**Kick-off: small six-axis robot arm**

Our buyers supply machine builders, who fit small arms into their own tending and assembly cells. They want a six-axis arm to build in, 400 a year. Its cabinet exists: six servo drives on 220 V single-phase, for 750 W of rated motor power.

**Work**
- Payload 4 kg, centred up to 100 mm ahead of the tool flange and 50 mm off its axis. Reach 580 mm from shoulder axis to wrist centre.
- At least 200°/s on the first three axes and 280°/s on the last three.
- Base ±150°; upper arm 120° forward and 90° back; wrist bend ±100°; tool ±300°.
- Repeatability ±0.05 mm.

**Fit**
- At most 25 kg, 190 mm across the shoulder and 125 mm across the forearm, which reaches through machine doors.
- Foot: four M8 bolts on a 128 mm square, two 6 mm dowels 136 mm apart on its centre line. Tool face: ISO 9409-1-31.5-4-M5.
- One size 10 B rectangular connector at the rear. Nine signals and four 2 mm air lines end on the forearm, in an M12 socket and M5 ports. Nothing may hang outside.
- M3 threads on the arm's sides for customers' name plates.
- IP40, indoors.

**Use**
- The arm holds its pose when power fails, and restarts without homing after four weeks off.
- Running past the end of travel at full speed on the first three axes must not damage the main structure.
- A customer's fitter changes any motor or drive part with hand tools.

**Money and means**
Aim for €5,500 in parts and labour, without the cabinet. We are a machine shop with three-axis mills and a small assembly bay. There is €100,000 for all tooling, and one fitter builds each arm.

# The design

## What the payload asks of each joint

At full stretch the load hangs 280 + 300 + 80 + 100 = 760 mm from the shoulder axis: 4 × 9.81 × 0.76 = 30 N m. With the links' own weight I estimate 60 N m at J2, and 28 N m at J3. With the wrist bent square, the load is √(180² + 50²) = 187 mm from J4 and J5: 7.3 N m. J6 gets 4 × 9.81 × 0.05 = 2.0 N m.

±0.05 mm at 580 mm is 0.3 arcminutes. Planetary gears with one to three arcminutes of play are out, so every joint gets a strain wave gear with a crossed roller bearing.

## Staying narrow

| Choice | Taken | Rejected, and why |
|---|---|---|
| Motor position | Beside the gear, joined by a belt | In line with the gear: at J2, 64.5 + 97 + 83 = 244.5 mm across, against 190. At J5, 45.5 + 82 + 53 = 180.5 mm, against 125 |
| Pitch joints | Fork, with gear on the left and hollow trunnion on the right | One-sided: the harness would have to pass the gear, and a cup gear has no way through |
| Link bodies | Sand castings | Milled from solid: the upper arm alone needs at least 385 × 116 × 110 mm, 13 kg of aluminium. Die casting: five dies exceed the tooling money |
| Covers | Moulded ABS | Printed: six large shells an arm, 2,400 a year, cost too much each |

The J2, J3 and J5 belts lie under the left covers, and the cables loop under the right ones. The arm is 166 mm wide at the shoulder and 109.5 mm at the forearm. J6 alone has its motor in line, inside the wrist.

## Gears against motors

Two motor sizes cover all six joints: 200 W on J1 to J3, 50 W on J4 to J6. That is 750 W, and it keeps the spares few. Belts add 30:24 on the large motors and 34:26 on J4 and J5.

| Joint | Gear | Must hold | Continuous | Speed | Motor rpm |
|---|---|---|---|---|---|
| J1 | 100:1 | – | 40 N m | 270°/s | 5,625 |
| J2 | 120:1 | 60 N m | 67 N m | 240°/s | 6,000 |
| J3 | 80:1 | 28 N m | 34 N m | 270°/s | 4,500 |
| J4 | 80:1 | 7.3 N m + wrist | 7.8 N m | 324°/s | 5,650 |
| J5 | 80:1 | 7.3 N m + wrist | 11.7 N m | 324°/s | 5,650 |
| J6 | 50:1 | 2.0 N m | 3.5 N m | 480°/s | 4,000 |

J2 settles its own ratio. With 100:1 the motor gives 0.64 × 125 × 0.7 = 56 N m, which is too little. With 160:1, 200°/s needs 6,670 rpm, and the motor stops at 6,500.

J1 and J4 use catalogue hollow units. No complete unit fits the other joints' outlines, so the gear maker houses catalogue component sets there. He presses in their output dowels before he builds the units, so that no press force crosses the rollers.

Each motor has a brake. On J2 it holds 1.3 × 150 = 195 N m before losses.

## Two bearings without a fight

The gear's bearing sets each forked link sideways. A 6810 on the trunnion supports the other side of J2 and J3, and floats against a wave washer. J5's 6706 slides in its bore, with 0.025 + 0.011 = 0.036 mm of slack at most. Until that is taken up, the gear's own bearing carries the wrist. Bonded in, the 6706 would keep hand tools from J5's gear and J6's plugs. Both bores of each turning link are held in line to 0.02 mm, and so are those of the shoulder's and the forearm's forks. The upper arm's fork still needs the same tolerance.

## Hitting the end of travel

A rigid stop would bring the whole blow to the castings, so the stops absorb the energy. The energies are estimates, to be tested.

- **J2, 42 J:** a cast lug meets a mild steel plate on each cheek. A hole in the plate's end leaves an arch that folds: 2 × 4.6 kN × 5.2 mm = 48 J.
- **J3, 17 J:** the same: 2 × 2.8 kN × 3.4 mm = 19 J.
- **J1, 55 J:** a clamped steel block slides 7.5 mm against 6 kN of grip, which takes 45 J. A urethane pad takes the rest.

A drive that still pushes isn't counted yet. At peak torque it adds 157 × 5.2 / 68.5 = 12 J on J2 and 74 × 3.4 / 55 = 5 J on J3. That makes 54 J against 48 J, and 22 J against 19 J: both plates need thicker arches.

The plates are renewed after a crash, and the block is set back. J4 to J6 have no hard stops.

## Everything inside

The harness rises through J1's hollow gear, loops through the J2 and J3 trunnions, and passes J4's hollow gear. It fills 36 % of the 18 mm tube in J1 and 39 % of the 12 mm tube in J4. The slim motor plugs, 8.9 mm over their corners at most, pass both, so the harness comes out whole. A clip in each link, or a tie in the wrist, keeps joint motion away from the plugs.

The J6 leads must also follow J5. They roll in a tray and wind on a drum, at a radius of 21 mm.

A lithium cell behind the rear cover keeps the encoders counting. Its board is drawn; cell and holder aren't in the model yet. Four weeks at 0.2 mA take 0.13 Ah, a small part of an AA cell.

## Pieces for 400 arms a year

| Pieces | Material | Process | What it asks of the shape |
|---|---|---|---|
| Base, shoulder, upper arm, elbow, forearm | A356 | Sand cast, milled, painted | 1.5 mm stock; draft; cuts square to the axes, for three-axis mills |
| Wrist body | 6061-T6 | Turned, milled | Round body with flats |
| Rear cover | 6061-T6 | Milled plate | Flat |
| Side covers | ABS | Injection moulded | 2.4 mm walls, 1 to 3° draft |
| Elbow and wrist caps; cable post, drum, tray | PA12 | Printed in powder | No mould to pay for |
| Trunnions, tool flange | C45 | Turned, drilled | |
| J1 stop block | C45 | Milled | |
| Stop plates and bar, motor plates, bottom plate | S235 | Laser cut; most are tapped | Flat |
| Gear pulleys, cable tubes | 6061-T6 | Turned; pulleys toothed on the mill | One pulley for J1 to J3, one for J4 and J5 |
| Gaskets | Silicone | Laser cut | |
| Battery board | FR4 | Etched, parts placed | Fits behind the rear cover |

Gears, motors, belts, motor pulleys, support bearings and connectors are bought.

## Building and mending

The arm grows from the base up. The J2, J3 and J5 gears go into their forks, and their output screws are driven through the opposite bore, which the trunnion then closes. Motors slide on slotted plates to tighten their belts. The harness is drawn in from the base before the clips and covers close. J6 is plugged in through the wrist's bearing bore while that is still open.

A plain pin finds each axis's zero after a motor or belt change. The brakes sit in the motors, so J2 or J3 would drop the arm on the fitter once its belt or motor is off. The arm must be slung first; the service manual that says so is still to be written. The J2, J3 and J5 belts come off under their covers. The harness runs inside the J1 and J4 belts, so it must be unplugged and drawn back before those are changed. The same goes for the J2 and J3 gears, as it runs through their trunnions. I accept that for hollow joints.

J6 is unplugged through the wrist's bearing bore, once the trunnion is out. Two of the trunnion's own M3 × 8 screws, driven into tapped holes in its 3.5 mm flange, push it out by 8 − 3.5 = 4.5 mm. Its bearing sits 4 mm deep, so it comes free too. Spare J1 and J4 gears are delivered with their output dowels pressed in, and spare support bearings on their trunnions, as both take a press.

## Check against the brief

| Target | Verdict |
|---|---|
| 4 kg at 100 / 50 mm | Met when holding on all axes but J4, though J2's 60 of 67 N m rests on estimated weights. On J4 the wrist's own 0.3 N m makes 7.6 of 7.8 N m, and the forearm's imbalance comes on top: to be worked out and tested. Above 0.2 N m, J4 needs a larger gear |
| Reach 580 mm | Met: 280 + 300 |
| Speeds | The gearing allows 240°/s and 324°/s at the slowest axes; to be tested with the payload at full reach. There J2 takes 60 × 3.49 / 0.7 = 300 W at 200°/s from a 200 W motor: work out how long it may |
| Ranges | Met: base ±170°, upper arm +135° / −100°, bend ±120°, tool ±360° |
| ±0.05 mm | To be tested |
| 25 kg | Met at an estimated 22 kg; to be weighed |
| Widths | Met: 166 and 109.5 mm |
| 220 V, 750 W | Met |
| Foot, tool face, connector, signals, air | Met, all inside |
| Name plates | Met: two M3 inserts in each side cover |
| IP40 | To be tested; the side covers have gaskets and J1 a lip seal |
| Hold without power | Met: the brakes hold 195 against 60 N m on J2, 130 against 28 on J3, 16.7 against 7.6 on J4 and J5, 8 against 2 on J6 |
| Four weeks off | Met by calculation, once cell and holder are added: 0.13 Ah of about 2.4 Ah |
| Overrun | Not shown: to be tested once the J2 and J3 plates are strengthened |
| Service with hand tools | Met: all gears, J6's motor, and the J1 and J4 belts come out only after the wrist bearing, and two screws push that out with its trunnion. Parts that need a press are delivered pressed together |
| €5,500; €100,000 tooling | Not costed. Castings, two motor sizes, shared pulleys and printed small parts serve them, but quotes and the fitter's hours are needed before release |

Weak spots still open:
- Only the cabinet limits J4 to J6 and keeps the forearm off the base. The buyer must say whether that will do; if not, stops are needed.
- The J4 motor plate has 0.14 mm left at one corner at the end of its travel. Sand castings vary by more, so cut that corner back. Check it on the first elbow castings.
- The base's two lower rear screw bosses and its clip post have no feeder of their own. Ask the foundry for chills or feeders there, and X-ray them on the first castings.

design.py (build123d, millimetres) builds the pieces and their assembly, and ends with product, the parts list, where each made piece names the folder of its shop programs. Its other words: bodies: what moves as one, the first standing still; joins: how the copies of a body hold; joints: a tree, each at 0 in the pose drawn; couples: gears, screws, belts and cables; cables: drawn only; order: each copy with the way it comes from, and how far; show: about six seconds of the product at work; stands: false if it is held, hung or bolted down; mounted: what a wall, door or bench holds; yearly: how many are made in a year; spec: the ratings, loads, sizes and flows of such a product; drives: what moves each axis; tools: tool points with their payload; tolerances: datums, sizes and fits that matter, by piece. Part 1 of 4:

FILE: design.py
"""Six-axis tabletop robot arm: 4 kg payload, 580 mm reach, belt-driven strain wave gears.

Each link is drawn in a frame of its own: X forward, Y up, Z along its pitch axis toward the robot's right side.
The belts run under the left (-Z) covers, the harness under the right (+Z) ones.
"""
import math
from functools import cache
from typing import NamedTuple

from build123d import *


# ---------------------------------------------------------------- axes
J2_HEIGHT, ARM_LENGTH, ELBOW_OFFSET, FOREARM_LENGTH, WRIST_LENGTH = 325, 280, 15, 300, 80
ARM_BOW = 9  # the upper arm's fork leans forward of the line J2-J3
POSE = {"J1": 0, "J2": -31, "J3": 3, "J4": 0, "J5": 0, "J6": 0}  # from arm upright and forearm level; + tips forward
LIMITS = {"J1": (-170, 170), "J2": (-100, 135), "J3": (-162, 48), "J4": (-190, 190), "J5": (-120, 120), "J6": (-360, 360)}
OVERRUN = 0.8  # degrees from a limit to its stop on J1 to J3; the cabinet alone limits J4 to J6, and keeps the forearm off the base
PAYLOAD = 4  # kg, centred up to 100 in front of the flange and 50 off its axis

AT_SHOULDER = Pos(0, 0, J2_HEIGHT) * Plane.XZ.location
AT_J3 = AT_SHOULDER * Rot(0, 0, -POSE["J2"]) * Pos(0, ARM_LENGTH)
AT_ARM = AT_J3 * Rot(0, 0, -ARM_BOW)
AT_ELBOW = AT_J3 * Rot(0, 0, -POSE["J3"])
AT_FOREARM = AT_ELBOW * Pos(0, ELBOW_OFFSET)
AT_WRIST = AT_FOREARM * Pos(FOREARM_LENGTH, 0)
RIGHT, LEFT, AHEAD, BACK, ABOVE, BELOW = (0, 0, 1), (0, 0, -1), (1, 0, 0), (-1, 0, 0), (0, 1, 0), (0, -1, 0)
UP, DOWN = RIGHT, LEFT  # in the base, which stands in the product's frame


def polar(radius, angle):
    return radius * math.cos(math.radians(angle)), radius * math.sin(math.radians(angle))


def on_arm(ahead, along):
    """A place on the upper arm, measured from J2 along the line to J3, in the arm's frame."""
    return tuple(Vector(ahead, along - ARM_LENGTH).rotate(Axis.Z, ARM_BOW))[:2]


def frame(origin, z_dir, x_dir=None):
    return Plane(origin, x_dir or (ABOVE if abs(z_dir[0]) else AHEAD), z_dir).location


# ---------------------------------------------------------------- shop sizes
# The castings come from the foundry heat-treated to T6, with their inside corners rounded in the pattern; here these are sharp
WALL, SKIN, STOCK, DRAFT = 4.5, 7.5, 1.5, 1.5  # inner and outer cast walls, machining stock, degrees of draft
LEAN = math.tan(math.radians(DRAFT))
LEAD_IN = 0.5
PITCH, FINE_PITCH = {3: 0.5, 4: 0.7, 5: 0.8, 6: 1}, 1
CLEAR = {3: 3.4, 4: 4.5, 5: 5.5, 6: 6.6}
HEAD = {3: (5.5, 2.5), 4: (7, 3), 5: (8.5, 4), 6: (10, 5)}  # ISO 4762: head diameter, key
SUNK_HEAD = 6.72  # ISO 10642 M3
DRILL_POINT = 140
GASKET, GASKET_GAP = 1, 0.8  # free, and squeezed as far as the covers' feet allow
COVER_WALL, COVER_SEAT, COVER_DRAFT = 2.4, 3.2, 3
INSERT_M, INSERT_D, INSERT_LENGTH = 3, 4, 4


# ---------------------------------------------------------------- bought drive units
class Gear(NamedTuple):
    """A strain wave unit with its own crossed roller bearing. z runs from its seat toward the output."""
    name: str
    ratio: int
    rated: float
    peak: float
    grams: tuple  # housing, output, input
    cup: float  # the flexspline's pitch diameter
    flange: tuple  # diameter, from z, to z
    bolts: tuple  # circle, count, thread
    heads: float  # z of the seats of these screws
    body: tuple  # diameter, from z, to z
    output: tuple  # diameter, z of its face
    output_bolts: tuple  # circle, count, thread, depth
    dowel: float  # x of the pin that clocks the link on the output
    input: tuple  # diameter, z of its face, bolt circle, bore
    spigot: float = 0  # on the output; without one, the output's rim centres the link


class GearSet(NamedTuple):
    """A catalogue component set, and the bearings that the gear maker builds round it."""
    spline: tuple  # the circular spline: diameter, from z, to z
    depth: float  # of the cup, from the spline's front
    rollers: float  # width of the crossed roller bearing, which follows the cup
    grams: tuple  # spline, cap
    bearing: tuple = ()  # two of these carry a belt-driven input: bore, outside, width
    pilot: float = 0  # where the housing has one that is wider than its body


# J1 and J4 are catalogue units. No such unit goes into the other joints' outlines, so the gear maker houses a catalogue set, uncut and with its ratings.
# A cap with a lip seal shuts in the spline. On J2 and J3 the mounting screws stand in ears outside it; on J5 they take the spline's own eight holes.
# The inputs of J2, J3 and J5 run on two sealed ball bearings (6801, 6801, 688) on an axle of the output, one beside the pulley and one deep in the cup.
# A belt's 150 N (J5: 60) puts 190 N (115) on the nearer one, which bears 1.9 kN (1.25). J6's wave generator runs on its motor's shaft.
# J6's output bearing has no second one to help it: it bears about 60 N m of tilt, and gets 14. The units' seals and inner screws are not drawn
GEARS = {
    "J1": Gear("hollow unit 20", 100, 40, 82, (940, 175, 219), 50.8, (95, 0, 8), (84, 12, 3), 8, (74, -25.5, 16), (62, 19), (46, 8, 4, 6), -23, (34, -31.5, 27.5, 21)),
    "J2": Gear("cup unit 25", 120, 67, 157, (335, 375, 255), 63.5, (90, -6, 0), (92, 16, 3), -6, (74, -13, 32), (60, 33), (48, 8, 5, 9), -24, (34, -16, 27.5, 0), 30),
    "J3": Gear("cup unit 20", 80, 34, 74, (260, 200, 140), 50.8, (76, -6, 0), (78, 8, 3), -6, (62, -12, 27), (48, 27.5), (38, 8, 4, 7.2), -19, (34, -15, 27.5, 0), 26),
    "J4": Gear("hollow unit 14", 80, 7.8, 23, (505, 84, 110), 35.6, (74, 0, 7), (64, 8, 3), 7, (54, -26, 16), (45, 19), (34, 8, 3, 4.5), -17, (27, -32.5, 20.5, 14)),
    "J5": Gear("flat unit 17", 80, 15, 29, (50, 90, 55), 43.2, (60, -6.5, 0), (54, 8, 3), -6.5, (48, -9, 11), (38, 12), (29, 8, 3, 5.2), -10.5, (27, -10.5, 20.5, 0), 14),
    "J6": Gear("unit 11 with motor flange", 50, 3.5, 8.3, (230, 75, 25), 28, (62, 0, 5), (52, 8, 3), 5, (45, -25, 7.5), (30, 10), (13, 6, 3, 5), -12.5, (13, -25.5, 0, 8)),
}
SETS = {
    "J2": GearSet((85, -10, 0), 21.8, 10, (190, 170), (12, 21, 5), 82),
    "J3": GearSet((70, -9, -1.5), 21.3, 7, (105, 120), (12, 21, 5), 68),
    "J5": GearSet((60, -6.5, -1.5), 7.5, 5, (50, 35), (8, 16, 5)),
    "J6": GearSet((40, -22.7, -17.7), 17.2, 8, (25, 65)),
}
EAR, EAR_POCKET, CUP_FLOOR, AXLE_COLLAR = 5.6, 6, 2, 1  # round a mounting screw, and its room in the cheek; thickness of a cup's floor, and of the collars that hold the input bearings
# An M3 screw draws the J6 wave generator's floor onto the end of its shaft. That holds 1.3 N m and gets 0.5 at most. It is driven through the output, and the tool flange shuts that hole
HUB_FLOOR, HUB_SCREW, HUB_SCREW_WAY = 2, (3, 8), 6.2
PULLEY_SCREWS, INPUT_THREAD, SPIGOT_LENGTH, EFFICIENCY = 6, 4.5, 3, 0.7
HOLLOW_SHAFTS, SHAFT_END = {"J1": 26, "J4": 18}, 1  # their diameters, and how far they stand out of the output
# The housed sets (J2, J3, J5, J6) are ordered with their dowel pressed in before the unit is built, so that no press force crosses their bearings
DOWEL, DOWEL_SUNK, DOWEL_HOLE = (3, 8), 5, 3.05  # ISO 2338, how deep it is pressed into an output, and its hole in the link


class Motor(NamedTuple):
    """An AC servo motor with brake and absolute encoder. Its face lies on z = 0, its shaft points to +z."""
    watts: int
    torque: float
    brake: float
    grams: tuple  # stator, rotor, brake, encoder
    side: float
    lengths: tuple  # flange, stator with flange, brake, encoder
    pilot: tuple  # diameter, height
    bolts: tuple  # circle, thread
    shaft: tuple  # diameter, length
    encoder: float


# Both have the sizes and masses of short catalogue motors with a brake, 97 and 82 long. They are ordered with short shafts and slim sockets.
M200 = Motor(200, 0.64, 1.3, (510, 180, 340, 70), 60, (6, 49, 26, 22), (50, 3), (70, 4), (14, 20), 44)
M50 = Motor(50, 0.16, 0.16, (240, 60, 160, 40), 38, (5, 41, 25, 16), (30, 2.5), (45, 3), (8, 18), 30)
SHAFT_FLAT, SHAFT_THREAD = 0.5, 7.5  # on the 50 W motor: its flat, and the depth of the thread in its end
PARALLEL_KEY_B = 5  # width
PARALLEL_KEY_H = 5  # height
PARALLEL_KEY_L = 12  # length over the round ends
PARALLEL_KEY_CHAMFER = 0.3  # chamfer of the long edges
KEY_SUNK, KEY_Z = 3, 13  # the key in the 200 W motor's shaft, DIN 6885 A: its depth and its middle. It bears 4.2 N m in reversing duty, and gets 1.5
LEAD_PLUGS, LEAD_PLUG_LENGTH, LEAD_PLUG_SUNK = {"Power": (7, 5.5), "Signal": (6.5, 4)}, 10, 3.5  # 8.9 and 7.6 over their corners: each passes the cable tubes
LEAD_LATCH = (0.35, 0.6)  # its barb, and the thickness of its arm
SOCKET_BLOCK = 4.5  # on the 200 W motor's encoder


class Belt(NamedTuple):
    """An HTD belt stage: the teeth of both pulleys, and the tooth form."""
    pitch: int
    width: int
    teeth: tuple  # on the motor, on the gear
    cord: float  # from the pitch line to the pulley's tips
    back: float
    groove: tuple  # of the pulley: radius, depth, tip radius
    tooth: tuple  # of the belt: radius, height, root radius


HTD5 = Belt(5, 9, (24, 30), 0.57, 1.1, (1.6, 2.16, 0.48), (1.49, 2.06, 0.43))
HTD3 = Belt(3, 6, (26, 34), 0.38, 0.8, (0.95, 1.28, 0.3), (0.87, 1.17, 0.25))
GROOVE_FLANK = 0.2  # the straight between a groove's round and its tip radius
BELTS = {"J1": (HTD5, 55), "J2": (HTD5, 74), "J3": (HTD5, 72), "J4": (HTD3, 52), "J5": (HTD3, 92)}
BELT_PLANE = {HTD5: 3.5, HTD3: 3.3}  # from a gear's input face to the middle of its belt
# A 5M belt runs between the two flanges of its motor's pulley. The 3M pulleys have one flange each, on opposite sides, so that they slide into their belt.
MOTOR_PULLEY = {HTD5: (10.4, 1.2, 42, (1, -1), 4), HTD3: (6.6, 0.8, 28, (-1,), 3)}  # face, flange, its diameter, its sides, set screw
GEAR_PULLEY = {HTD5: ("J1", 2.5, 9.5, 4, 0), HTD3: ("J4", 1, 6.6, 4.5, 34.5)}  # the input that it fits, pilot depth, top, web, flange diameter


def pitch_radius(belt, teeth):
    return teeth * belt.pitch / (2 * math.pi)


def centres(joint):
    """The distance between the pulleys at which the joint's belt is taut."""
    belt, teeth = BELTS[joint]
    small, large = (pitch_radius(belt, n) for n in belt.teeth)
    free = teeth * belt.pitch - math.pi * (small + large)
    return (free + math.sqrt(free ** 2 - 8 * (large - small) ** 2)) / 4


# ---------------------------------------------------------------- base
# An outline lists its rounds (x, y, radius) anticlockwise; a negative radius is hollow, a bare number is an arc between its neighbours.
def both_sides(half):
    return [*half, *((x, -y, r) for x, y, r in reversed(half))]


FOOT_HEIGHT, BASE_HEIGHT, BASE_BACK, BASE_DRAFT, BASE_EDGE = 25, 163, -110, 1, 1.5
FOOT = both_sides([(82, 41, -10), (72, 56, 4), (70, 68.5, 6), (-70, 68.5, 6)])
COLUMN = both_sides([(38, 22, 26), (1, 35, 30), (-40, 55, 10), (-71, 59, -8), (-109.5, 46, 5.5)])  # at the floor; drafted
COLUMN_ROOM = both_sides([(37, 21, 18.5), (0, 34, 22.5), (-37, 48.5, 8), (-68, 56.5, -12.5), (-98, 39.5, 4.5)])
BASE_CEILING, BOX_CEILING, BOX_FRONT, BASE_FLOOR = 144, 158, -58, 14
FLOOR_OPENING = both_sides([(26, 29, 15), (-94, 35, 9)])
BOTTOM_PLATE = both_sides([(36, 36, 18), (-48, 46, 8), (-68, 55, -8), (-98.5, 38.5, 8.5)])
BOTTOM_RECESS, BOTTOM_SHEET = 5, 3
BOTTOM_SCREWS = [(x, side * y) for x, y in ((47, 22), (5, 49), (-46, 49)) for side in (1, -1)]
FOOT_HOLES, FOOT_HOLE = 128, 10  # for M8 bolts
FOOT_DOWELS = [(0, 68), (0, -68)]  # 6 H7
EARTH_LUGS, EARTH_LUG = (-32, 34), 5.5
FLUTE = (-59, 65, 18)  # down each side of the column, by the rear foot bolt: x, y, diameter at the floor
TOP_NOTCHES = [(-72, -50, 6, 8), (-54.5, -54.5, 6, 14)]  # in the top edge: x, y, diameter, depth; the second takes the pin that finds J1's zero
WINDOW = (86, 25, 150)  # behind the rear cover: width, from z, to z
J1_SEAT, SEAL_D, NECK_D, NECK_Z = 154, 112, 114, 168
# The J1 stop is a long steel block between two urethane pads. Two bolts on conical washers, 6 kN each, clamp the floor of its slot between it and a steel bar.
# The arm at full speed brings 55 J: the block slides about 7.5 against 6 kN of grip and a pad, with 11 kN at most if the grip is half as strong again.
# It is set back from above, with J1 at a quarter turn and a shoulder cover off
J1_STOP_RADIUS, J1_STOP_SLIDE, J1_STOP_FLOOR, J1_BOLT_ROOM = 69, 10, 6, 8
J1_STOP, J1_STOP_NOSE, J1_STOP_PAD = (20, 14), (12, 7.5), 20.3  # width and height of its foot and its nose; a pad's diameter
J1_STOP_BOLTS, J1_STOP_BAR = (13.5, 20), (17, 22)  # y and length of the bolts; width of the bar, and of its seat
STOP_WASHER = (6.4, 14, 1.5, 1.7)  # DIN 6796: bore, outside, thickness, height as fitted
J1_LUG, J1_LUG_ROOT = (10, 164, 73), (26, 171.7)  # under the shoulder: width, lowest z, reach; width and lowest z of its root
J1_CLIP = (19, 62)  # y and z: its screw is reached past the motor
REAR_COVER = (97, 10, 161, 8, 4)  # width, from z, to z, thickness, corner
EARTH_STUD = (16, 100)  # inside the rear cover
REAR_SCREWS = [(y, z) for y in (-42, 42) for z in (17, 154)]
PLUG_Z, PLUG_HOLES, PLUG_CUTOUT = 51, (83, 32), (66, 35)  # heavy-duty connector, size 10 B
BASE_AIR = [(y, z) for y in (-35, 35) for z in (87, 98)]
BOARD, BOARD_Z, BOARD_HOLES, STANDOFF = (76, 34, 1.6), 131, 68, 5
HOLDER_PEGS, HOLDER_PEG = [(-23.25, 12.5), (23.25, 0.5)], 2.6  # for the AA cell's holder

# ---------------------------------------------------------------- the forks of shoulder and upper arm
FORK, BARREL, FORK_SEAT, MOTOR_SEAT = 42, 40.5, 48.5, 53.5  # half widths: the gap, what turns in it, the seats of gear and trunnion, and of the motor plate
OUTPUT_WALLS = {"J1": 5.5, "J2": 6, "J3": 3.5, "J4": 6.5}  # under the screws that hold a link on its gear, machined on both sides
BEARING, SMALL_BEARING = (50, 65, 7), (30, 37, 4)  # 6810 and 6706
PRELOAD_GAP = 1.5  # for the wave washer behind a 6810
# J2 and J3 have a mild steel stop plate on each cheek. A cast lug meets its end, where a hole leaves a thin arch that folds at a nearly even force.
# The arm at full speed brings 42 J on J2: two arches fold 5.2 at 4.6 kN each at most, which is 630 N m and 4.4 degrees. On J3, 17 J fold them 3.4 at 2.8 kN each.
# The castings stay apart to 5.7 degrees past J2's limits, and to 5 past J3's. The drives' peak torques don't fold an arch; the plates are renewed after a crash
STOP_M, STOP_SHEET, STOP_WALL, STOP_END, LUG_D = 6, 6, 6, 18, 16  # screws, plate, the cheek under the screws; diameters of a plate's ends and of a lug


class Stop(NamedTuple):
    """A stop plate, in its fork's frame."""
    hole: float  # in each end
    hollow: float  # radius of the edge toward the barrel
    back: tuple  # the round of the other edge
    screws: list


STOPS = {"J2": Stop(12.5, 59.5, (-14, -53, 20), [(-9, -66), (10.5, -66)]), "J3": Stop(13.5, 44, (-2, -42, 20), [(-10, -52.5), (8, -53.5)])}
# Each axis is set to zero with a plain pin, which passes from one link into the next only there. It lies in grooves across the J4 seam,
# and in a notch of the tool flange. Radius, angle on the moving link, and diameter
ZERO_PINS = {"J2": (49.5, 45, 4), "J3": (44, 22, 4), "J4": (41, 0, 4), "J5": (30, 30, 3), "J6": (26, 0, 4)}
ZERO_DEPTH = 4


class Trunnion(NamedTuple):
    bearing: tuple
    flange: tuple  # diameter, thickness
    bolts: tuple  # circle, count
    pilot: tuple  # diameter, length
    shoulder: float  # from the seat to the bearing
    bore: float


TRUNNION, WRIST_TRUNNION = Trunnion(BEARING, (78, 3.5), (72, 6), (66, 6), 7.5, 43), Trunnion(SMALL_BEARING, (51, 3.5), (45, 4), (38, 4.5), 6.5, 25)


class Clip(NamedTuple):
    """A nylon P-clip. The harness is wrapped in rubber tape where one grips it."""
    d: float
    width: float
    band: float
    thread: int
    reach: float  # from the bundle's middle to the screw
    hole: float
    washer: tuple  # ISO 7089: diameter, thickness

    @property
    def height(self):
        return self.d / 2 + self.band


CLIP, SMALL_CLIP = Clip(18, 12, 1.4, 5, 17, 5.3, (10, 1)), Clip(12, 10, 1.2, 4, 14, 4.4, (9, 0.8))
CLIPS = {CLIP: "Large", SMALL_CLIP: "Small"}
CLIP_BEND, CLIP_GAP = 1, 0.2  # of the upper leg, and between the legs

# ---------------------------------------------------------------- shoulder
SHOULDER_RIM, SHOULDER_BULGE = 63, 8
SHOULDER_CROWN = (83, -4, -75, 450, 1400)  # top, its x and y, radius across, radius along
SHOULDER_EDGE = 7
SADDLE = [(-105, -81, 10), (-60, -86.5, -12), (27, -86.5, -12), (92, -136.5, 10), (100, 68, 10), (-105, 68, 10)]  # the gap of the fork; one slope in front leaves the arm its range
SHOULDER_SCREWS = [(49, 2), (0, 49), (-47, 14), (-65, -67), (-76, -126), (-17, -146), (62, -126), (47, -72)]
SHOULDER_INSERTS = [(-13, -49), (13, -49)]
SHOULDER_FLOOR = -144
SADDLE_HOLE, J1_TUBE = 64, (20, 18, 24, 27, 71)  # the tube: outside, bore, seat, collar, length
TUBE_WALL, TUBE_GRIP = 6.5, 5  # from the gear's output to a cable tube's collar, and the length of its press fit
J2_MOTOR_Y, J2_GEAR_TURN = -110.5, 3  # the gear is turned so that its ears lie between the cover's screws
TUBE_BUSH = (3.5, 2, 1.3)  # on a cable tube's free end: grip, lip, wall
J2_CLIP, J3_CLIP, CLIP_Z = (-8, -50), (-1, -70), 63


def shoulder_outline(bulge=0):
    return [(0, 0, 55.5), (-101, -54, -30), (-57, -96, 25), (-61, -132, 21), (50 + bulge, -134, 19), (52 + bulge, -112, 17), (77 + bulge / 4, -73, -23.5)]


# ---------------------------------------------------------------- upper arm
ARM_HALF, ARM_RIM, ARM_EDGE, BARREL_R = 34, 58, 3, 55.5
J2_ON_ARM = on_arm(0, 0)
ARM_BODY = [(*J2_ON_ARM, 55), (*on_arm(121, 97), -100), (*on_arm(86.5, 152), -63), (*on_arm(16, 205), 14), (-26, -45, 20), (-8, -106, 39), (-9, -143, 30), -550]
ARM_CROWN, ARM_COVER_EDGE = (79, 0, -58, 260, 1400), 6
CHEEK_FLARE = ((32.5, 11), (39, 4), (48, 1), (ARM_RIM + STOCK, 0))  # z, and how far the cheek runs down the arm there
SCOOP = [(-41, -82.5, -15), (0, 0, 76.5), (23.5, -88.2, -14), (71, -116, 12), (85, 62, 10), (-85, 62, 10), (-85, -55, 10)]  # the gap of the fork
ARM_SCREWS = [(0, 43), (42, 10), (36, -54), (39.5, -121.5), (-2, -153.5), (-42.5, -119.5), (-43.5, -53), (-42, 10)]
ARM_INSERTS = [(-20, -54), (5, -54)]
LEFT_INSERTS_AHEAD = 6.5  # the left cover's inserts stand between the runs of the J3 belt
LEFT_ARM_INSERTS = [(x + LEFT_INSERTS_AHEAD, y) for x, y in ARM_INSERTS]
J2_LUGS = (68.5, 81, 119)  # radius and angles about J2, from the arm's front
ARM_CABLE_WAY = (6, -140, 25)  # past the J3 motor into the right cheek: x, y, radius
J3_MOTOR_X = -2


def cheek_outline(flare=0):
    return [(0, -1, 50.5), (-2, -111.5 - flare, 48.5), -200]


# ---------------------------------------------------------------- elbow and forearm: rows of x, lowest y, highest y, half width, corner radius
ELBOW = [(-43, -45, 45, 34, 12), (-20, -48, 48, 34, 13), (0, -49, 50, 34, 14), (20, -46, 51.5, 34, 17), (40, -37, 53, 35.5, 24), (55, -28.5, 55, 39.5, 34), (65, -26, 56, 41, 39), (74, -26, 56, 41, 39)]
ELBOW_CAP = [(-66, -35.5, 28, 27, 12), (-62, -40, 36, 31, 12), (-54, -44, 42.5, 33.3, 12), (-40, -45, 45, 34, 12)]
ELBOW_BACK, ELBOW_NOSE, J4_SEAT, J4_WALL, ELBOW_HUB, ELBOW_WALL = -40, 71, 64, 11, 37, 4.5
ELBOW_BARREL = (50.5, 33.5)  # radius, half width
CAP_SCREWS, ELBOW_EARTH = [(33, -24), (-26, -26), (14, 30)], (19, -24)  # y, z
J3_LUGS = ((55, -8), (51, 50))  # radius and angle about J3
J4_MOTOR_X, J4_MOTOR_Z, J4_JACK = 20, 6.5, (4, 10)  # the set screw that tightens the J4 belt from above: thread, length
ELBOW_LOOP, ELBOW_POST = ((34, 20), (13, -5)), 60  # y and z of the harness's turn under the cap; from the J4 plate to its clip
POST_SPACER = (8, 5)  # under that clip's standoff, whose stud then ends flush in the plate, clear of the belt: diameter, length
FOREARM = [(69, -41, 41, 41, 39), (82, -41.5, 41.5, 42.5, 33), (100, -41.5, 41.5, 47, 21), (125, -41.5, 41.5, 51.5, 13), (160, -41, 41, 53, 11), (220, -39, 39, 53, 10), (FOREARM_LENGTH, -35.5, 35.5, 53, 10)]
FOREARM_BACK, FOREARM_COLLAR, FOREARM_RIM, FOREARM_WALL, CROTCH = 72, 80, 35, 5, 236
WRIST_FORK, WRIST_HALF, WRIST_SEAT = 28, 26.5, 33
FOREARM_SCREWS = [(x, side * y) for x, y in ((120, 36.5), (203, 35), (282, 31.8)) for side in (1, -1)] + [(FOREARM_LENGTH + 31, 0)]
LEFT_DEEPER, LEFT_SCREWS = 3.5, FOREARM_SCREWS[:-1]  # the left cover has room for the J5 gear, which stands where its front screw would
LEFT_FOREARM = [(x, y0, y1, half + LEFT_DEEPER * min(1, max(0, (x - FOREARM[2][0]) / (FOREARM[4][0] - FOREARM[2][0]))), corner) for x, y0, y1, half, corner in FOREARM]
PORT_X, PORT_D, PORT_DEPTH, PORT_INSERTS = 253, 16, 3.5, 20
PORT_HOLE, PORT_FLOOR = 11, 2.5  # under the port's plug
J4_CLIP, FOREARM_EARTH = (142, -12), (174, -27)
CROTCH_HOLE, J4_TUBE = 42, (13.2, 12, 16, 21, 70)
TOP_SOCKET, TOP_AIR, TOP_SEAT = (160, 12), [(x, z) for x in (163, 176) for z in (-8, -21)], 39  # x, z
SOCKET_WALL, AIR_WALL = 5.5, 8.5

# ---------------------------------------------------------------- wrist and flange
WRIST_BACK, J6_MOTOR_X, J6_SEAT = -24, 30, 59
WRIST_PROFILE = [(WRIST_BACK, 35), (27, 35), (37, 37.5), (J6_SEAT - 1.5, 37.5), (J6_SEAT, 36)]  # x, radius
WRIST_SWING = 39  # the flats reach this far from J5, square to the forearm at full tilt; they end in a point
WRIST_POCKET, WRIST_THROAT = (54, 39, 6.5), (39, 39, 4.2)  # behind and ahead of WRIST_WAIST: height, width, corner
WRIST_WAIST = 20
WRIST_CAP, WRIST_CAP_SCREWS = (31, 2, 61), 31  # depth, wall, the radius that it swings in; y of its screws
# The J6 leads rise through a post in the J5 trunnion, and are tied to a drum on it. From the drum they run back in a tray, turn in a loop
# that rolls 44 as J5 goes from end to end, and are tied to the tray. Where they move, they bend no tighter than on the drum, 7.5 diameters
CABLE_POST, POST_WAY, POST_KEY, POST_SCREWS = (24, 37), (14, 9, 2.5), 6, [(0, 8.2), (0, -8.2)]  # outside, top; the way for the plugs; its key in the wrist
LEAD_RADIUS, LEAD_BEND, LEAD_Z = 21, 8.7, (45, 42.3)  # of the leads' middles: on the drum, into it, and the heights of power and signal
DRUM, DRUM_FLOOR, GUIDE_WALL, GUIDE_TOP = LEAD_RADIUS - 1.4, 2.5, 2.6, 48.5
TRAY, TRAY_FLOOR, TRAY_SCREWS = (160, 25, 1.2), (38.4, 39.8), [(242, 11), (242, -11), (268, 0)]  # x of its rear round, half width, wall; from z, to z
LOOP_X, TRAY_TIE, TRAY_EXIT, DRUM_TIE = 182, 212, 217, -72  # x of the loop's middle at J5's zero, of the tie and of the turn down into the forearm; angle of the drum's tie
TIE, TIE_HEAD = (5.4, 2.5, 1), (5, 4.7, 3.6)  # a cable tie drawn round both leads and a wall: inside, width, thickness
FLANGE_D, FLANGE_STEP, FLANGE_PILOT = 50, 5, 1.5
# ISO 9409-1-31.5-4-M5; the bore is free for 6 above the screws in its floor
SPIGOT_D, FLANGE_BORE, FLANGE_BORE_DEPTH, FLANGE_CIRCLE, FLANGE_PIN, FLANGE_PIN_DEPTH = 40, 20, 9, 31.5, 5, 7
FLANGE_Z = J6_SEAT + GEARS["J6"].output[1]
FLANGE_HEIGHT = WRIST_LENGTH - FLANGE_Z

# ---------------------------------------------------------------- where the gears and motors sit, each in the frame of the link that carries it
GEAR_AT = {"J1": Pos(0, 0, J1_SEAT), "J2": Pos(0, 0, -FORK_SEAT) * Rot(0, 0, J2_GEAR_TURN), "J3": Pos(0, 0, -FORK_SEAT), "J4": frame((J4_SEAT, ELBOW_OFFSET, 0), AHEAD),
           "J5": Pos(FOREARM_LENGTH, 0, -FOREARM_RIM), "J6": frame((J6_SEAT, 0, 0), AHEAD)}
CARRIER = {"J1": Location(), "J2": AT_SHOULDER, "J3": AT_ARM, "J4": AT_ELBOW, "J5": AT_FOREARM, "J6": AT_WRIST}
MOTORS = {"J1": M200, "J2": M200, "J3": M200, "J4": M50, "J5": M50, "J6": M50}
MOTOR_TURN = {"J1": 180, "J3": 90}  # on its plate, so that its sockets are in reach
MOTOR_AT = {
    "J1": Pos(-centres("J1"), 0, J1_SEAT + GEARS["J1"].input[1] - BELT_PLANE[HTD5] - KEY_Z),
    "J2": frame((-math.sqrt(centres("J2") ** 2 - J2_MOTOR_Y ** 2), J2_MOTOR_Y, -MOTOR_SEAT), LEFT),
    "J3": frame((J3_MOTOR_X, -math.sqrt(centres("J3") ** 2 - J3_MOTOR_X ** 2), -MOTOR_SEAT), LEFT, BELOW),
    "J4": frame((J4_MOTOR_X, ELBOW_OFFSET - math.sqrt(centres("J4") ** 2 - J4_MOTOR_Z ** 2), J4_MOTOR_Z), AHEAD),
    "J5": frame((FOREARM_LENGTH - centres("J5"), 0, -FOREARM_RIM), LEFT, BACK),
    "J6": frame((J6_MOTOR_X, 0, 0), AHEAD, RIGHT),
}


class Plate(NamedTuple):
    """A motor plate, in its motor's frame. It slides in its slots to tighten the belt."""
    thickness: int
    thread: int
    outline: list
    slots: list
    angle: float
    hangs: bool  # its pads lie on the shaft's side


PLATES = {
    "J1": Plate(4, 4, both_sides([(25, 25, 5), (20.5, 37, 5), (-12.5, 37, 5), (-25, 25, 5)]), [(x, y) for x in (-10, 18) for y in (-37, 37)], 0, True),
    "J2": Plate(4, 4, [(39, 20, 7), (25, 25, 5), (-25, 25, 5), (-25, -25, 5), (15, -42, 7), (39, -18, 7)], [(39, 20), (39, -18), (15, -42)], -70, False),
    "J3": Plate(4, 4, both_sides([(25, 25, 5), (6.5, 38, -8), (-9, 36, 4.7), (-11, 36, 4.7), (-25, 25, 5), (-43, 1, 6)]), [(-10, 36), (-10, -36), (-42, 0)], 0, False),
    "J4": Plate(3, 3, [(52, -17, 4.7), (52, 10, 4.7), (30, 15.3, 4.2), (-16, 15.5, 4), (-16, -15.5, 4), (33, -24.3, -5)], [(51.5, -17), (51.5, 10), (30, 15.3)], 0, True),
    "J5": Plate(3, 3, both_sides([(28, 14, 5), (16, 16, 4), (-16, 16, 4), (-33, 1, 4.5)]), [(27, 14), (27, -14), (-32, 0)], 0, False),
}
SLOT_TRAVEL, WINDOW_GAP = 2, 2.2  # how far a motor slides, and the cast room round it
HARNESS_SLOT = 19  # in the J4 plate; it is open to the side, so that the motor comes out past the harness


# ================================================================ shapes that the pieces are built from
def blend(a, b, radius):
    """The round of this radius that touches the rounds a and b."""
    span, p, q = math.dist(a[:2], b[:2]), abs(radius - a[2]), abs(radius - b[2])
    along = (p * p - q * q + span * span) / (2 * span)
    aside = math.copysign(math.sqrt(p * p - along * along), radius)
    ux, uy = (b[0] - a[0]) / span, (b[1] - a[1]) / span
    return a[0] + ux * along - uy * aside, a[1] + uy * along + ux * aside, radius


def outline(rounds, inset=0.0, z=0.0):
    """The taut line round these rounds: arcs, and the tangents between them."""
    rounds = [c if isinstance(c, tuple) else blend(rounds[k - 1], rounds[(k + 1) % len(rounds)], c) for k, c in enumerate(rounds)]
    rounds = [(Vector(x, y, z), r - inset) for x, y, r in rounds]
    if len(rounds) == 1:
        return Wire.make_circle(rounds[0][1], Plane(rounds[0][0]))
    pairs, normals, edges = list(zip(rounds, rounds[1:] + rounds[:1])), [], []
    for (a, ra), (b, rb) in pairs:
        way, s = (b - a).normalized(), (ra - rb) / (b - a).length
        normals.append(way * s + Vector(way.Y, -way.X) * (math.sqrt(1 - s * s) if abs(s) < 1 - 1e-9 else 0))
    for k, ((a, ra), (b, rb)) in enumerate(pairs):
        before, after = normals[k - 1], normals[k]
        edges.append(Edge.make_tangent_arc(a + before * ra, Vector(-before.Y, before.X), a + after * ra))
        if (a + after * ra - b - after * rb).length > 1e-5:
            edges.append(Edge.make_line(a + after * ra, b + after * rb))
    return Wire(edges)


def square(side, corner):
    return both_sides([(side / 2 - corner, side / 2 - corner, corner), (corner - side / 2, side / 2 - corner, corner)])


def prism(rounds, z0, z1, inset=0.0, taper=0.0):
    """The outline drawn from z0 to z1, narrowing by this many degrees."""
    with BuildPart() as solid:
        extrude(Face(outline(rounds, inset)), amount=abs(z1 - z0), taper=taper)
    return Pos(0, 0, z0) * (solid.part if z1 > z0 else solid.part.mirror(Plane.XY))


def rod(d, z0, z1, at=(0, 0), taper=0.0):
    plane, height = Plane((*at, z0), z_dir=(0, 0, z1 - z0)), abs(z1 - z0)
    return Solid.make_cone(d / 2, d / 2 - height * math.tan(math.radians(taper)), height, plane) if taper else Solid.make_cylinder(d / 2, height, plane)


def block(x0, x1, y0, y1, z0, z1):
    return Solid.make_box(x1 - x0, y1 - y0, z1 - z0, Plane((x0, y0, z0)))


def turned(profile):
    """The solid of revolution about z of these (radius, z) corners."""
    with BuildPart() as solid:
        with BuildSketch(Plane.XZ):
            Polygon(*profile, align=None)
        revolve(axis=Axis.Z)
    return solid.part


def across(corners, reach=70):
    """These (x, z) corners and their mirror images, drawn along y."""
    with BuildPart() as solid:
        with BuildSketch(Plane.XZ):
            Polygon(*corners, *((x, -z) for x, z in reversed(corners) if z), align=None)
        extrude(amount=reach, both=True)
    return solid.part


def even(rows, count):
    """Rows at even steps of x, on curves that pass through the given ones and never overshoot them."""
    rates = [[(v - u) / (b[0] - a[0]) for u, v in zip(a, b)] for a, b in zip(rows, rows[1:])]
    slopes = [rates[0], *([2 * p * q / (p + q) if p * q > 0 else 0 for p, q in zip(a, b)] for a, b in zip(rates, rates[1:])), rates[-1]]
    for i in range(count):
        x = rows[0][0] + (rows[-1][0] - rows[0][0]) * i / (count - 1)
        k = max(j for j in range(len(rows) - 1) if rows[j][0] <= x + 1e-9)
        h = rows[k + 1][0] - rows[k][0]
        t = (x - rows[k][0]) / h
        yield [(1 + 2 * t) * (1 - t) ** 2 * a + t * (1 - t) ** 2 * h * p + t * t * (3 - 2 * t) * b + t * t * (t - 1) * h * q
               for a, b, p, q in zip(rows[k], rows[k + 1], slopes[k], slopes[k + 1])]


def half_section(x, y0, y1, half, corner, inset=0.0):
    """The right half of a link's section: drafted flanks, round corners, a flat side."""
    y0, y1, half, r = y0 + inset, y1 - inset, half - inset, corner - inset
    c, s = math.cos(math.radians(DRAFT)), math.sin(math.radians(DRAFT))
    step = r / c + (half - r) * LEAN
    corners = [Vector(x, y, z) for y, z in ((y1, 0), (y1 - step + r * c, half - r + r * s), (y1 - step, half), (y0 + step, half), (y0 + step - r * c, half - r + r * s), (y0, 0))]
    a, b, top, end, e, f = corners
    return Wire([Edge.make_line(a, b), Edge.make_tangent_arc(b, b - a, top), Edge.make_line(top, end), Edge.make_tangent_arc(end, end - top, e), Edge.make_line(e, f), Edge.make_line(f, a)])


def lofted(rows, inset=0.0, count=14):
    """The right half of a smooth body through these rows."""
    return Solid.make_loft([half_section(*row, inset) for row in even(rows, count)])


def whole(half):
    return half.fuse(half.mirror(Plane.XY))


def crown_height(shape, point):
    top, x, y, radius_across, radius_along = shape
    return top - radius_across + math.sqrt(radius_across ** 2 - (point[0] - x) ** 2) - (point[1] - y) ** 2 / (2 * radius_along)


def crown(shape, inset=0.0):
    """All that lies under a face that is curved both ways."""
    sections = []
    for y in (shape[2] - 150, shape[2], shape[2] + 150):
        a, b, c = (Vector(x, y, crown_height(shape, (x, y)) - inset) for x in (shape[1] - 100, shape[1], shape[1] + 100))
        sections.append(Wire([Edge.make_three_point_arc(a, b, c), *Wire.make_polygon([c, (c.X, y, 0), (a.X, y, 0), a], close=False).edges()]))
    return Solid.make_loft(sections)


def ring(place, circle, count, z=0.0, start=None):
    """The points of a bolt circle on a frame's plane; the first lies half a step off its x."""
    start = 180 / count if start is None else start
    return [(place * Pos(*polar(circle / 2, start + k * 360 / count), z)).position for k in range(count)]


def level(points, z):
    return [Vector(x, y, z) for x, y in points]


# ================================================================ machined features
class Cut(NamedTuple):
    """Round features of one kind and size. They start at the points and run against "out", the way to the spindle."""
    label: str
    kind: str  # drill, tap, ream, bore (H7, with a lead-in), seat (a flat floor at the points, cleared "depth" above them), or spot (a seat that only a long flat drill reaches)
    d: float
    depth: float
    points: list
    out: tuple
    through: bool = False
    cored: float = 0  # the hole that is there already
    sink: float = 0  # countersink
    jig: bool = False  # too deep in the piece for the mill's chuck
    fine: bool = False  # its thread

    @property
    def pitch(self):
        return FINE_PITCH if self.fine else PITCH.get(self.d, 0)


def drill_size(cut):
    return {"tap": cut.d - cut.pitch, "ream": cut.d - 0.2}.get(cut.kind, cut.d)


def full_depth(cut):
    """How deep the tool that gives the size goes."""
    return cut.depth + cut.through * (2.2 * cut.pitch if cut.kind == "tap" else 0.6)


def drill_depth(cut):
    return full_depth(cut) + {"tap": 3 * cut.pitch * (not cut.through), "ream": 1}.get(cut.kind, 0)


def drill_tip(d):
    return d / 2 / math.tan(math.radians(DRILL_POINT / 2))


def cutters(cuts):
    """What these features take away."""
    solids = []
    for cut in cuts:
        r, pilot, deep = cut.d / 2, drill_size(cut) / 2, drill_depth(cut)
        if cut.kind in ("seat", "spot"):
            side = [(r, cut.depth), (r, 0), (0, 0)]
        elif cut.kind == "bore":
            side = [(r + LEAD_IN, 0.1), (r + LEAD_IN, 0), (r, -LEAD_IN), (r, -full_depth(cut)), (0, -full_depth(cut))]
        else:
            mouth = [(cut.sink / 2, 0.1), (cut.sink / 2, 0), (r, r - cut.sink / 2)] if cut.sink else [(r, STOCK)]
            rest = [(pilot, -full_depth(cut)), (pilot, -deep)] if deep > full_depth(cut) else []
            side = [*mouth, (r, -full_depth(cut)), *rest, (0, -deep - drill_tip(2 * pilot))]
        tool = turned([(0, side[0][1]), *side])
        solids += [frame(p, cut.out) * tool for p in cut.points]
    return solids


def way(place, z=1):
    """A frame's z, in the frame that it stands in."""
    return tuple(round(z * v, 9) + 0 for v in Plane(place).z_dir)


def pads(joint):
    """Where the joint's motor plate rests on its link."""
    plate = PLATES[joint]
    return [(MOTOR_AT[joint] * Pos(x, y, plate.thickness * plate.hangs)).position for x, y in plate.slots]


def pilot_of(joint):
    """The diameter by which a gear is centred in its seat."""
    return joint in SETS and SETS[joint].pilot or GEARS[joint].body[0]


def eared(joint):
    return GEARS[joint].bolts[0] > GEARS[joint].flange[0]


def gear_seat(joint, wall, clear, through=True):
    """Seat, pilot bore and threads for a gear's flange."""
    gear, at, pilot = GEARS[joint], GEAR_AT[joint], pilot_of(joint)
    out, (circle, count, m) = way(at, 1 if gear.flange[2] else -1), gear.bolts
    return [Cut(f"{joint} gear seat", "seat", gear.flange[0] + 1, clear, [at.position], out, cored=pilot - 4),
            Cut(f"{joint} gear bore", "bore", pilot, wall, [at.position], out, True, pilot - 4),
            Cut(f"{joint} gear screws", "tap", m, wall if through else wall - 3, ring(at, circle, count), out, through),
            *[Cut(f"Room for the {joint} gear's ears", "seat", EAR_POCKET, clear, ring(at, circle, count), out)] * eared(joint)]


def output_seat(joint, face, wall, recess, cored, **screws):
    """Recess, pilot, dowel and screw holes where a link sits on a gear's output. face: the frame of that output's face."""
    gear, out = GEARS[joint], way(face, -1)
    circle, count, m, _ = gear.output_bolts
    deep = 0 if gear.spigot else gear.output[1] - gear.body[2] - 1
    mouth = [(face * Pos(0, 0, -deep)).position]
    if gear.spigot:  # this bore is cut in line with the support bearing's
        pilot = Cut(f"{joint} output pilot", "bore", gear.spigot, wall, mouth, out, True, cored)
    else:
        pilot = Cut(f"{joint} output pilot", "bore", gear.output[0], deep, mouth, out, cored=cored)
    holes = Cut(f"{joint} output screws", "drill", CLEAR[m], wall, ring(face, circle, count), out, True)
    return [Cut(f"Room for the {joint} gear", "seat", gear.body[0] + 2, recess, mouth, out, cored=cored), pilot, holes._replace(**screws),
            Cut(f"{joint} dowel", "ream", DOWEL_HOLE, wall, [(face * Pos(gear.dowel, 0)).position], out, True)]


def zero_point(joint, turn=0, centre=(0, 0)):
    """Where the joint's zero pin stands, in a frame that is turned so far from the link's own."""
    radius, angle, _ = ZERO_PINS[joint]
    return tuple(Vector(centre) + Vector(polar(radius, angle + turn)))[:2]


def zero_hole(joint, point, z, through=0):
    return Cut(f"{joint} zero pin", "ream", ZERO_PINS[joint][2], through or ZERO_DEPTH, level([point], z), RIGHT, bool(through))


def trunnion_seat(joint, trunnion, at, wall, clear):
    return [Cut(f"{joint} trunnion seat", "seat", trunnion.flange[0] + 1, clear, [at.position], RIGHT, cored=trunnion.pilot[0] - 4),
            Cut(f"{joint} trunnion bore", "bore", trunnion.pilot[0], wall, [at.position], RIGHT, True, trunnion.pilot[0] - 4),
            Cut(f"{joint} trunnion screws", "tap", 3, wall, ring(at, *trunnion.bolts), RIGHT, True)]


def barrel_cuts(joint, centre, d):
    """Both sides of a barrel that turns in a fork: the gear's output on the left, the support bearing on the right."""
    face = Pos(*centre, GEARS[joint].output[1] - FORK_SEAT)
    wall, (circle, _, m, _), floor = OUTPUT_WALLS[joint], GEARS[joint].output_bolts, FORK_SEAT - TRUNNION.shoulder - BEARING[2] - PRELOAD_GAP
    return [Cut(f"{joint} hub, left", "seat", d, 3, level([centre], -BARREL), LEFT, cored=GEARS[joint].body[0] - 2),
            *output_seat(joint, face, wall, BARREL + face.position.Z, GEARS[joint].spigot - 4),
            Cut(f"{joint} hub, right", "seat", d, 3, level([centre], BARREL), RIGHT, cored=BEARING[1] - 5),
            Cut(f"{joint} bearing bore", "bore", BEARING[1], BARREL - floor, level([centre], BARREL), RIGHT, cored=BEARING[1] - 5),
            Cut(f"Seat of the {joint} output screws", "seat", circle + HEAD[m][0] + 1.5, 3, level([centre], face.position.Z + wall), RIGHT, cored=GEARS[joint].spigot - 4)]


def tube_seat(joint, face, tube):
    """Room for the end of a hollow gear's shaft, and the bore that takes the cable tube."""
    out, end = way(face, -1), [(face * Pos(0, 0, TUBE_WALL - TUBE_GRIP)).position]
    return [Cut(f"Room for the {joint} shaft", "seat", HOLLOW_SHAFTS[joint] + 4, TUBE_WALL - TUBE_GRIP, end, out),
            Cut("Cable tube seat", "bore", tube[2], TUBE_GRIP + STOCK, end, out, True)]

def fork_cuts(joint, screws, rim, clip, zero):
    """Both cheeks of a fork: gear and motor on the left; trunnion, zero pin and cable clip on the right; the screws of stops and covers."""
    wall = FORK_SEAT - FORK
    stops = {(0, 0, side): level(STOPS[joint].screws, side * (FORK + STOP_WALL)) for side in (1, -1)}
    return [*gear_seat(joint, wall, rim - FORK_SEAT + 1),
            Cut(f"{joint} motor pads", "seat", 12, rim - MOTOR_SEAT + 1, pads(joint), LEFT), Cut(f"{joint} motor plate screws", "tap", 4, 7.5, pads(joint), LEFT),
            Cut("Left cover screws", "tap", 4, 9.5, level(screws, -rim), LEFT),
            *trunnion_seat(joint, TRUNNION, Pos(0, 0, FORK_SEAT), wall, rim - FORK_SEAT + 1),
            *(Cut(f"Seats of the {joint} stop screws", "seat", HEAD[STOP_M][0] + 2, 3, points, out) for out, points in stops.items()),
            *(Cut(f"{joint} stop screws", "drill", CLEAR[STOP_M], STOP_WALL, points, out, True) for out, points in stops.items()),
            zero_hole(joint, zero, rim, rim - FORK),
            Cut("Cable clip screw", "tap", CLIP.thread, CLIP_Z - CLIP.height - FORK, [clip_screw(clip)], RIGHT, True),
            Cut("Right cover screws", "tap", 4, 9.5, level(screws, rim), RIGHT)]


def clip_screw(clip):
    return Vector(clip[0] + CLIP.reach, clip[1], CLIP_Z - CLIP.height)


def stop_end(radius, lug, limit):
    """The middle of a stop plate's end, which a lug at this angle meets just past the limit."""
    return polar(radius, lug - limit - math.copysign(OVERRUN + 2 * math.degrees(math.asin((STOP_END + LUG_D) / 4 / radius)), limit))


STOP_ENDS = {"J2": [stop_end(J2_LUGS[0], lug, limit) for lug, limit in zip(J2_LUGS[1:], LIMITS["J2"][::-1])],
             "J3": [stop_end(radius, lug + ARM_BOW, limit) for (radius, lug), limit in zip(J3_LUGS, LIMITS["J3"][::-1])]}  # front, rear
J1_OUTPUT = frame((0, J1_SEAT + GEARS["J1"].output[1] - J2_HEIGHT, 0), ABOVE)  # on the shoulder
J4_OUTPUT = frame((J4_SEAT + GEARS["J4"].output[1], 0, 0), AHEAD)  # on the forearm
J5_OUTPUT = Pos(0, 0, GEARS["J5"].output[1] - FOREARM_RIM)  # on the wrist
OUTPUT_WALLS |= {"J5": -J5_OUTPUT.position.Z - WRIST_POCKET[1] / 2}
J4_FLOOR = J4_OUTPUT.position.X + OUTPUT_WALLS["J4"]
J1_CLIP_SCREW, J4_CLIP_SCREW = Vector(CLIP.height, J1_CLIP[0] + CLIP.reach, J1_CLIP[1]), Vector(J4_CLIP[0], J4_CLIP[1] - SMALL_CLIP.reach, -SMALL_CLIP.height)
FOREARM_STUD, COVER_SCREWS = Vector(*FOREARM_EARTH, J4_CLIP_SCREW.Z), {1: FOREARM_SCREWS, -1: LEFT_SCREWS}
LOOP_ENDS = [Vector(J4_MOTOR_X - ELBOW_POST, *p) for p in ELBOW_LOOP]
TO_LOOP = Vector(AHEAD).cross(LOOP_ENDS[0] - LOOP_ENDS[1]).normalized()  # from the elbow's clip screw to the harness
ELBOW_CLIP_SCREW = (LOOP_ENDS[0] + LOOP_ENDS[1]) / 2 - TO_LOOP * SMALL_CLIP.reach
J4_JACK_HEAD = (MOTOR_AT["J4"] * Pos(sum(PLATES["J4"].outline[0][::2]) + J4_JACK[1], 0, PLATES["J4"].thickness / 2)).position
J2_ZERO, J3_ZERO, J5_ZERO = zero_point("J2"), zero_point("J3", ARM_BOW), zero_point("J5", 0, (FOREARM_LENGTH, 0))  # on the forks
J1_ZERO = Vector(TOP_NOTCHES[1][0], shoulder_outline()[3][1] - shoulder_outline()[3][2] - TOP_NOTCHES[1][1] * LEAN, -TOP_NOTCHES[1][1])  # under the shoulder
J1_STOP_Z = BASE_HEIGHT - J1_STOP[1]
J1_BOLTS = [(0, side * J1_STOP_BOLTS[0]) for side in (1, -1)]  # in the block
J1_PADS = [(-J1_STOP_RADIUS, side * (J1_STOP_BOLTS[0] + J1_STOP[0])) for side in (1, -1)]
J1_STOP_SLOT = [(*p, J1_STOP[0] / 2 + 0.05) for p in J1_PADS]
J1_BOLT_SLOT = [(-J1_STOP_RADIUS, side * (J1_STOP_BOLTS[0] + J1_STOP_SLIDE), J1_BOLT_ROOM / 2) for side in (1, -1)]
FOOT_POINTS = [(x * FOOT_HOLES / 2, y * FOOT_HOLES / 2) for x in (-1, 1) for y in (-1, 1)]
EARTH_Y = FOOT[2][1] + FOOT[2][2] - 0.6

BASE_CUTS = [
    Cut("Bottom plate screws", "tap", 3, 6, level(BOTTOM_SCREWS, BOTTOM_RECESS), DOWN),
    Cut("Foot bolts", "drill", FOOT_HOLE, FOOT_HEIGHT, level(FOOT_POINTS, 0), DOWN, True),
    Cut("Foot dowels", "ream", 6, 10, level(FOOT_DOWELS, 0), DOWN),
    Cut("J1 motor pads", "seat", 20, 4, [p - Vector(0, math.copysign(4, p.Y)) for p in pads("J1")], DOWN),
    Cut("J1 motor plate screws", "tap", 4, 8, pads("J1"), DOWN, jig=True),
    gear_seat("J1", 0, BASE_HEIGHT - J1_SEAT + 1)[0]._replace(d=SEAL_D + 1), *gear_seat("J1", J1_SEAT - BASE_CEILING, 0)[1:],
    Cut("Seat of the J1 stop bar", "spot", J1_STOP_BAR[1], 3, [Vector(-J1_STOP_RADIUS, k / 2 * J1_BOLT_SLOT[0][1], J1_STOP_Z - J1_STOP_FLOOR) for k in range(-2, 3)], DOWN),
    Cut("Cable clip screw", "tap", CLIP.thread, 9, [J1_CLIP_SCREW], BACK, jig=True),
    *(Cut("Notch in the top edge", "seat", d, depth, [Vector(x, y, BASE_HEIGHT - depth)], UP) for x, y, d, depth in TOP_NOTCHES),
    Cut("Rear cover screws", "tap", 4, 8, [Vector(BASE_BACK, y, z) for y, z in REAR_SCREWS], BACK),
    *(Cut("Earth screws", "tap", 4, 7, [Vector(x, side * (EARTH_Y + 0.2), FOOT_HEIGHT) for x in EARTH_LUGS], (0, side, 0), jig=True) for side in (1, -1)),
]
SHOULDER_CUTS = [
    *fork_cuts("J2", SHOULDER_SCREWS, SHOULDER_RIM, J2_CLIP, J2_ZERO),
    Cut("J1 zero pin", "ream", TOP_NOTCHES[1][2], ZERO_DEPTH - 1, [J1_ZERO], BELOW),
    Cut("Underside of the stop lug", "seat", 2 * J1_LUG[2] + 6, 2, [Vector(0, J1_LUG[1] - J2_HEIGHT, 0)], BELOW, cored=NECK_D),
    Cut("Seal face", "seat", NECK_D + 3, 8, [Vector(0, NECK_Z - J2_HEIGHT, 0)], BELOW),
    *output_seat("J1", J1_OUTPUT, SHOULDER_FLOOR - J1_OUTPUT.position.Y, 4, 0), *tube_seat("J1", J1_OUTPUT, J1_TUBE),
    Cut("Seats of the J1 output screws", "spot", 15, 4, ring(J1_OUTPUT, *GEARS["J1"].output_bolts[:2], OUTPUT_WALLS["J1"]), ABOVE),
    Cut("Seat of the cable tube", "spot", J1_TUBE[3] + 1, 3, [(J1_OUTPUT * Pos(0, 0, TUBE_WALL)).position], ABOVE),
]
ARM_CUTS = [
    *fork_cuts("J3", ARM_SCREWS, ARM_RIM, J3_CLIP, J3_ZERO),
    *barrel_cuts("J2", J2_ON_ARM, 2 * J2_LUGS[0] + LUG_D + 4), zero_hole("J2", zero_point("J2", ARM_BOW, J2_ON_ARM), BARREL),
]
ELBOW_CUTS = [
    *barrel_cuts("J3", (0, 0), 2 * J3_LUGS[0][0] + LUG_D + 4), zero_hole("J3", zero_point("J3"), BARREL),
    Cut("J4 zero groove", "seat", ZERO_PINS["J4"][2], ZERO_DEPTH, [Vector(ELBOW_NOSE - ZERO_DEPTH, ELBOW_OFFSET + ZERO_PINS["J4"][0], 0)], AHEAD),
    Cut("Belt tension screw", "tap", J4_JACK[0], J4_JACK[1], [J4_JACK_HEAD + Vector(0, 2)], ABOVE, True, jig=True),
    Cut("Earth stud", "tap", 4, 8, [Vector(ELBOW_BACK, *ELBOW_EARTH)], BACK),
    *gear_seat("J4", J4_WALL, ELBOW_NOSE - J4_SEAT + 1, False),
    Cut("J4 motor pads", "seat", 12, 4, [p + (Vector(p.X, ELBOW_OFFSET, 0) - p).normalized() * 1.5 for p in pads("J4")], BACK),
    Cut("J4 motor plate screws", "tap", 3, 7, pads("J4"), BACK, jig=True),
    Cut("Cap screws", "tap", 3, 7, [Vector(ELBOW_BACK, y, z) for y, z in CAP_SCREWS], BACK),
]
FOREARM_CUTS = [
    *gear_seat("J5", FOREARM_RIM - WRIST_FORK, 0)[1:], Cut("J5 motor plate screws", "tap", 3, FOREARM_RIM - WRIST_FORK, pads("J5"), LEFT, True),
    Cut("Way for the cable post's key", "seat", POST_KEY, FOREARM_RIM - WRIST_FORK + 0.5, [Vector(FOREARM_LENGTH + SMALL_BEARING[1] / 2, 0, WRIST_FORK - 0.5)], RIGHT),
    zero_hole("J5", J5_ZERO, FOREARM_RIM, FOREARM_RIM - WRIST_FORK), Cut("Tray screws", "tap", 3, FOREARM_RIM - WRIST_FORK, level(TRAY_SCREWS, FOREARM_RIM), RIGHT, True),
    Cut("J4 zero groove", "seat", ZERO_PINS["J4"][2], ZERO_DEPTH, [Vector(FOREARM_BACK + ZERO_DEPTH, ZERO_PINS["J4"][0], 0)], BACK),
    *trunnion_seat("J5", WRIST_TRUNNION, Pos(FOREARM_LENGTH, 0, WRIST_SEAT), WRIST_SEAT - WRIST_FORK, 3),
    *(Cut("Cover screws", "tap", 3, FOREARM_RIM - WRIST_FORK, level([p for p in COVER_SCREWS[side] if (p[0] > CROTCH) == fork], side * FOREARM_RIM), (0, 0, side), fork)
      for side in (1, -1) for fork in (False, True)),
    Cut("Room for the J4 gear screws", "seat", GEARS["J4"].bolts[0] + 8, 4, [Vector(FOREARM_BACK + 3, 0, 0)], BACK),
    *output_seat("J4", J4_OUTPUT, OUTPUT_WALLS["J4"] + STOCK, 7, 0), *tube_seat("J4", J4_OUTPUT, J4_TUBE),
    Cut("Hole in the fork", "spot", CROTCH_HOLE, FOREARM_WALL + 4, [Vector(CROTCH - FOREARM_WALL - 2, 0, 0)], AHEAD),
    Cut("Seat of the J4 output screws", "spot", CROTCH_HOLE, 3, [Vector(J4_FLOOR, 0, 0)], AHEAD),
    Cut("Cable clip screw and earth stud", "tap", 4, 8, [J4_CLIP_SCREW, FOREARM_STUD], RIGHT, jig=True),
    Cut("Socket seat", "seat", 20, 3, [Vector(TOP_SOCKET[0], TOP_SEAT, TOP_SOCKET[1])], ABOVE),
    Cut("Air port seats", "seat", 10, 3, [Vector(x, TOP_SEAT, z) for x, z in TOP_AIR], ABOVE),
    Cut("Socket thread", "tap", 12, SOCKET_WALL, [Vector(TOP_SOCKET[0], TOP_SEAT, TOP_SOCKET[1])], ABOVE, True, fine=True),
    Cut("Air ports", "tap", 5, AIR_WALL, [Vector(x, TOP_SEAT, z) for x, z in TOP_AIR], ABOVE, True),
]
WRIST_CUTS = [
    *output_seat("J5", J5_OUTPUT, OUTPUT_WALLS["J5"], WRIST_HALF + J5_OUTPUT.position.Z, 0, points=ring(J5_OUTPUT, *GEARS["J5"].output_bolts[:2], OUTPUT_WALLS["J5"]), out=RIGHT, sink=SUNK_HEAD, jig=True),
    Cut("J5 bearing bore", "bore", SMALL_BEARING[1], WRIST_HALF - WRIST_POCKET[1] / 2, [Vector(0, 0, WRIST_HALF)], RIGHT, True),
    Cut("Key of the cable post", "seat", POST_KEY, WRIST_HALF - WRIST_POCKET[1] / 2 + 0.5, [Vector(SMALL_BEARING[1] / 2, 0, WRIST_POCKET[1] / 2 - 0.5)], RIGHT),
    zero_hole("J5", zero_point("J5"), WRIST_HALF), Cut("J6 zero pin", "ream", ZERO_PINS["J6"][2], ZERO_DEPTH, [(GEAR_AT["J6"] * Pos(*zero_point("J6"))).position], AHEAD),
    Cut("J6 gear screws", "tap", 3, 8, ring(GEAR_AT["J6"], *GEARS["J6"].bolts[:2]), AHEAD),
    Cut("J6 gear bore", "bore", GEARS["J6"].body[0], 0.5 - GEARS["J6"].body[1], [GEAR_AT["J6"].position], AHEAD),
    Cut("Cap screws", "tap", 3, 7, [Vector(WRIST_BACK, side * WRIST_CAP_SCREWS, 0) for side in (1, -1)], BACK),
]


# ================================================================ castings: the skin with its stock, less the core, less what is machined
@cache
def base_skin():
    with BuildPart() as skin:
        add(prism(COLUMN, -STOCK, BASE_HEIGHT, 0, BASE_DRAFT))
        fillet(skin.faces().sort_by(Axis.Z)[-1].edges(), BASE_EDGE)
        add(prism(J1_STOP_SLOT, BASE_HEIGHT, J1_STOP_Z + STOCK, STOCK, 3), mode=Mode.SUBTRACT)
        add([rod(FLUTE[2], 0, BASE_HEIGHT + 1, (FLUTE[0], side * FLUTE[1]), -BASE_DRAFT) for side in (1, -1)], mode=Mode.SUBTRACT)
        add(prism(FOOT, -STOCK, FOOT_HEIGHT, 0, BASE_DRAFT))
        for side in (1, -1):
            add([frame((lug, side * EARTH_Y, FOOT_HEIGHT), (0, -side, 0)) * rod(2 * EARTH_LUG, 0, 19) for lug in EARTH_LUGS])
    return skin.part
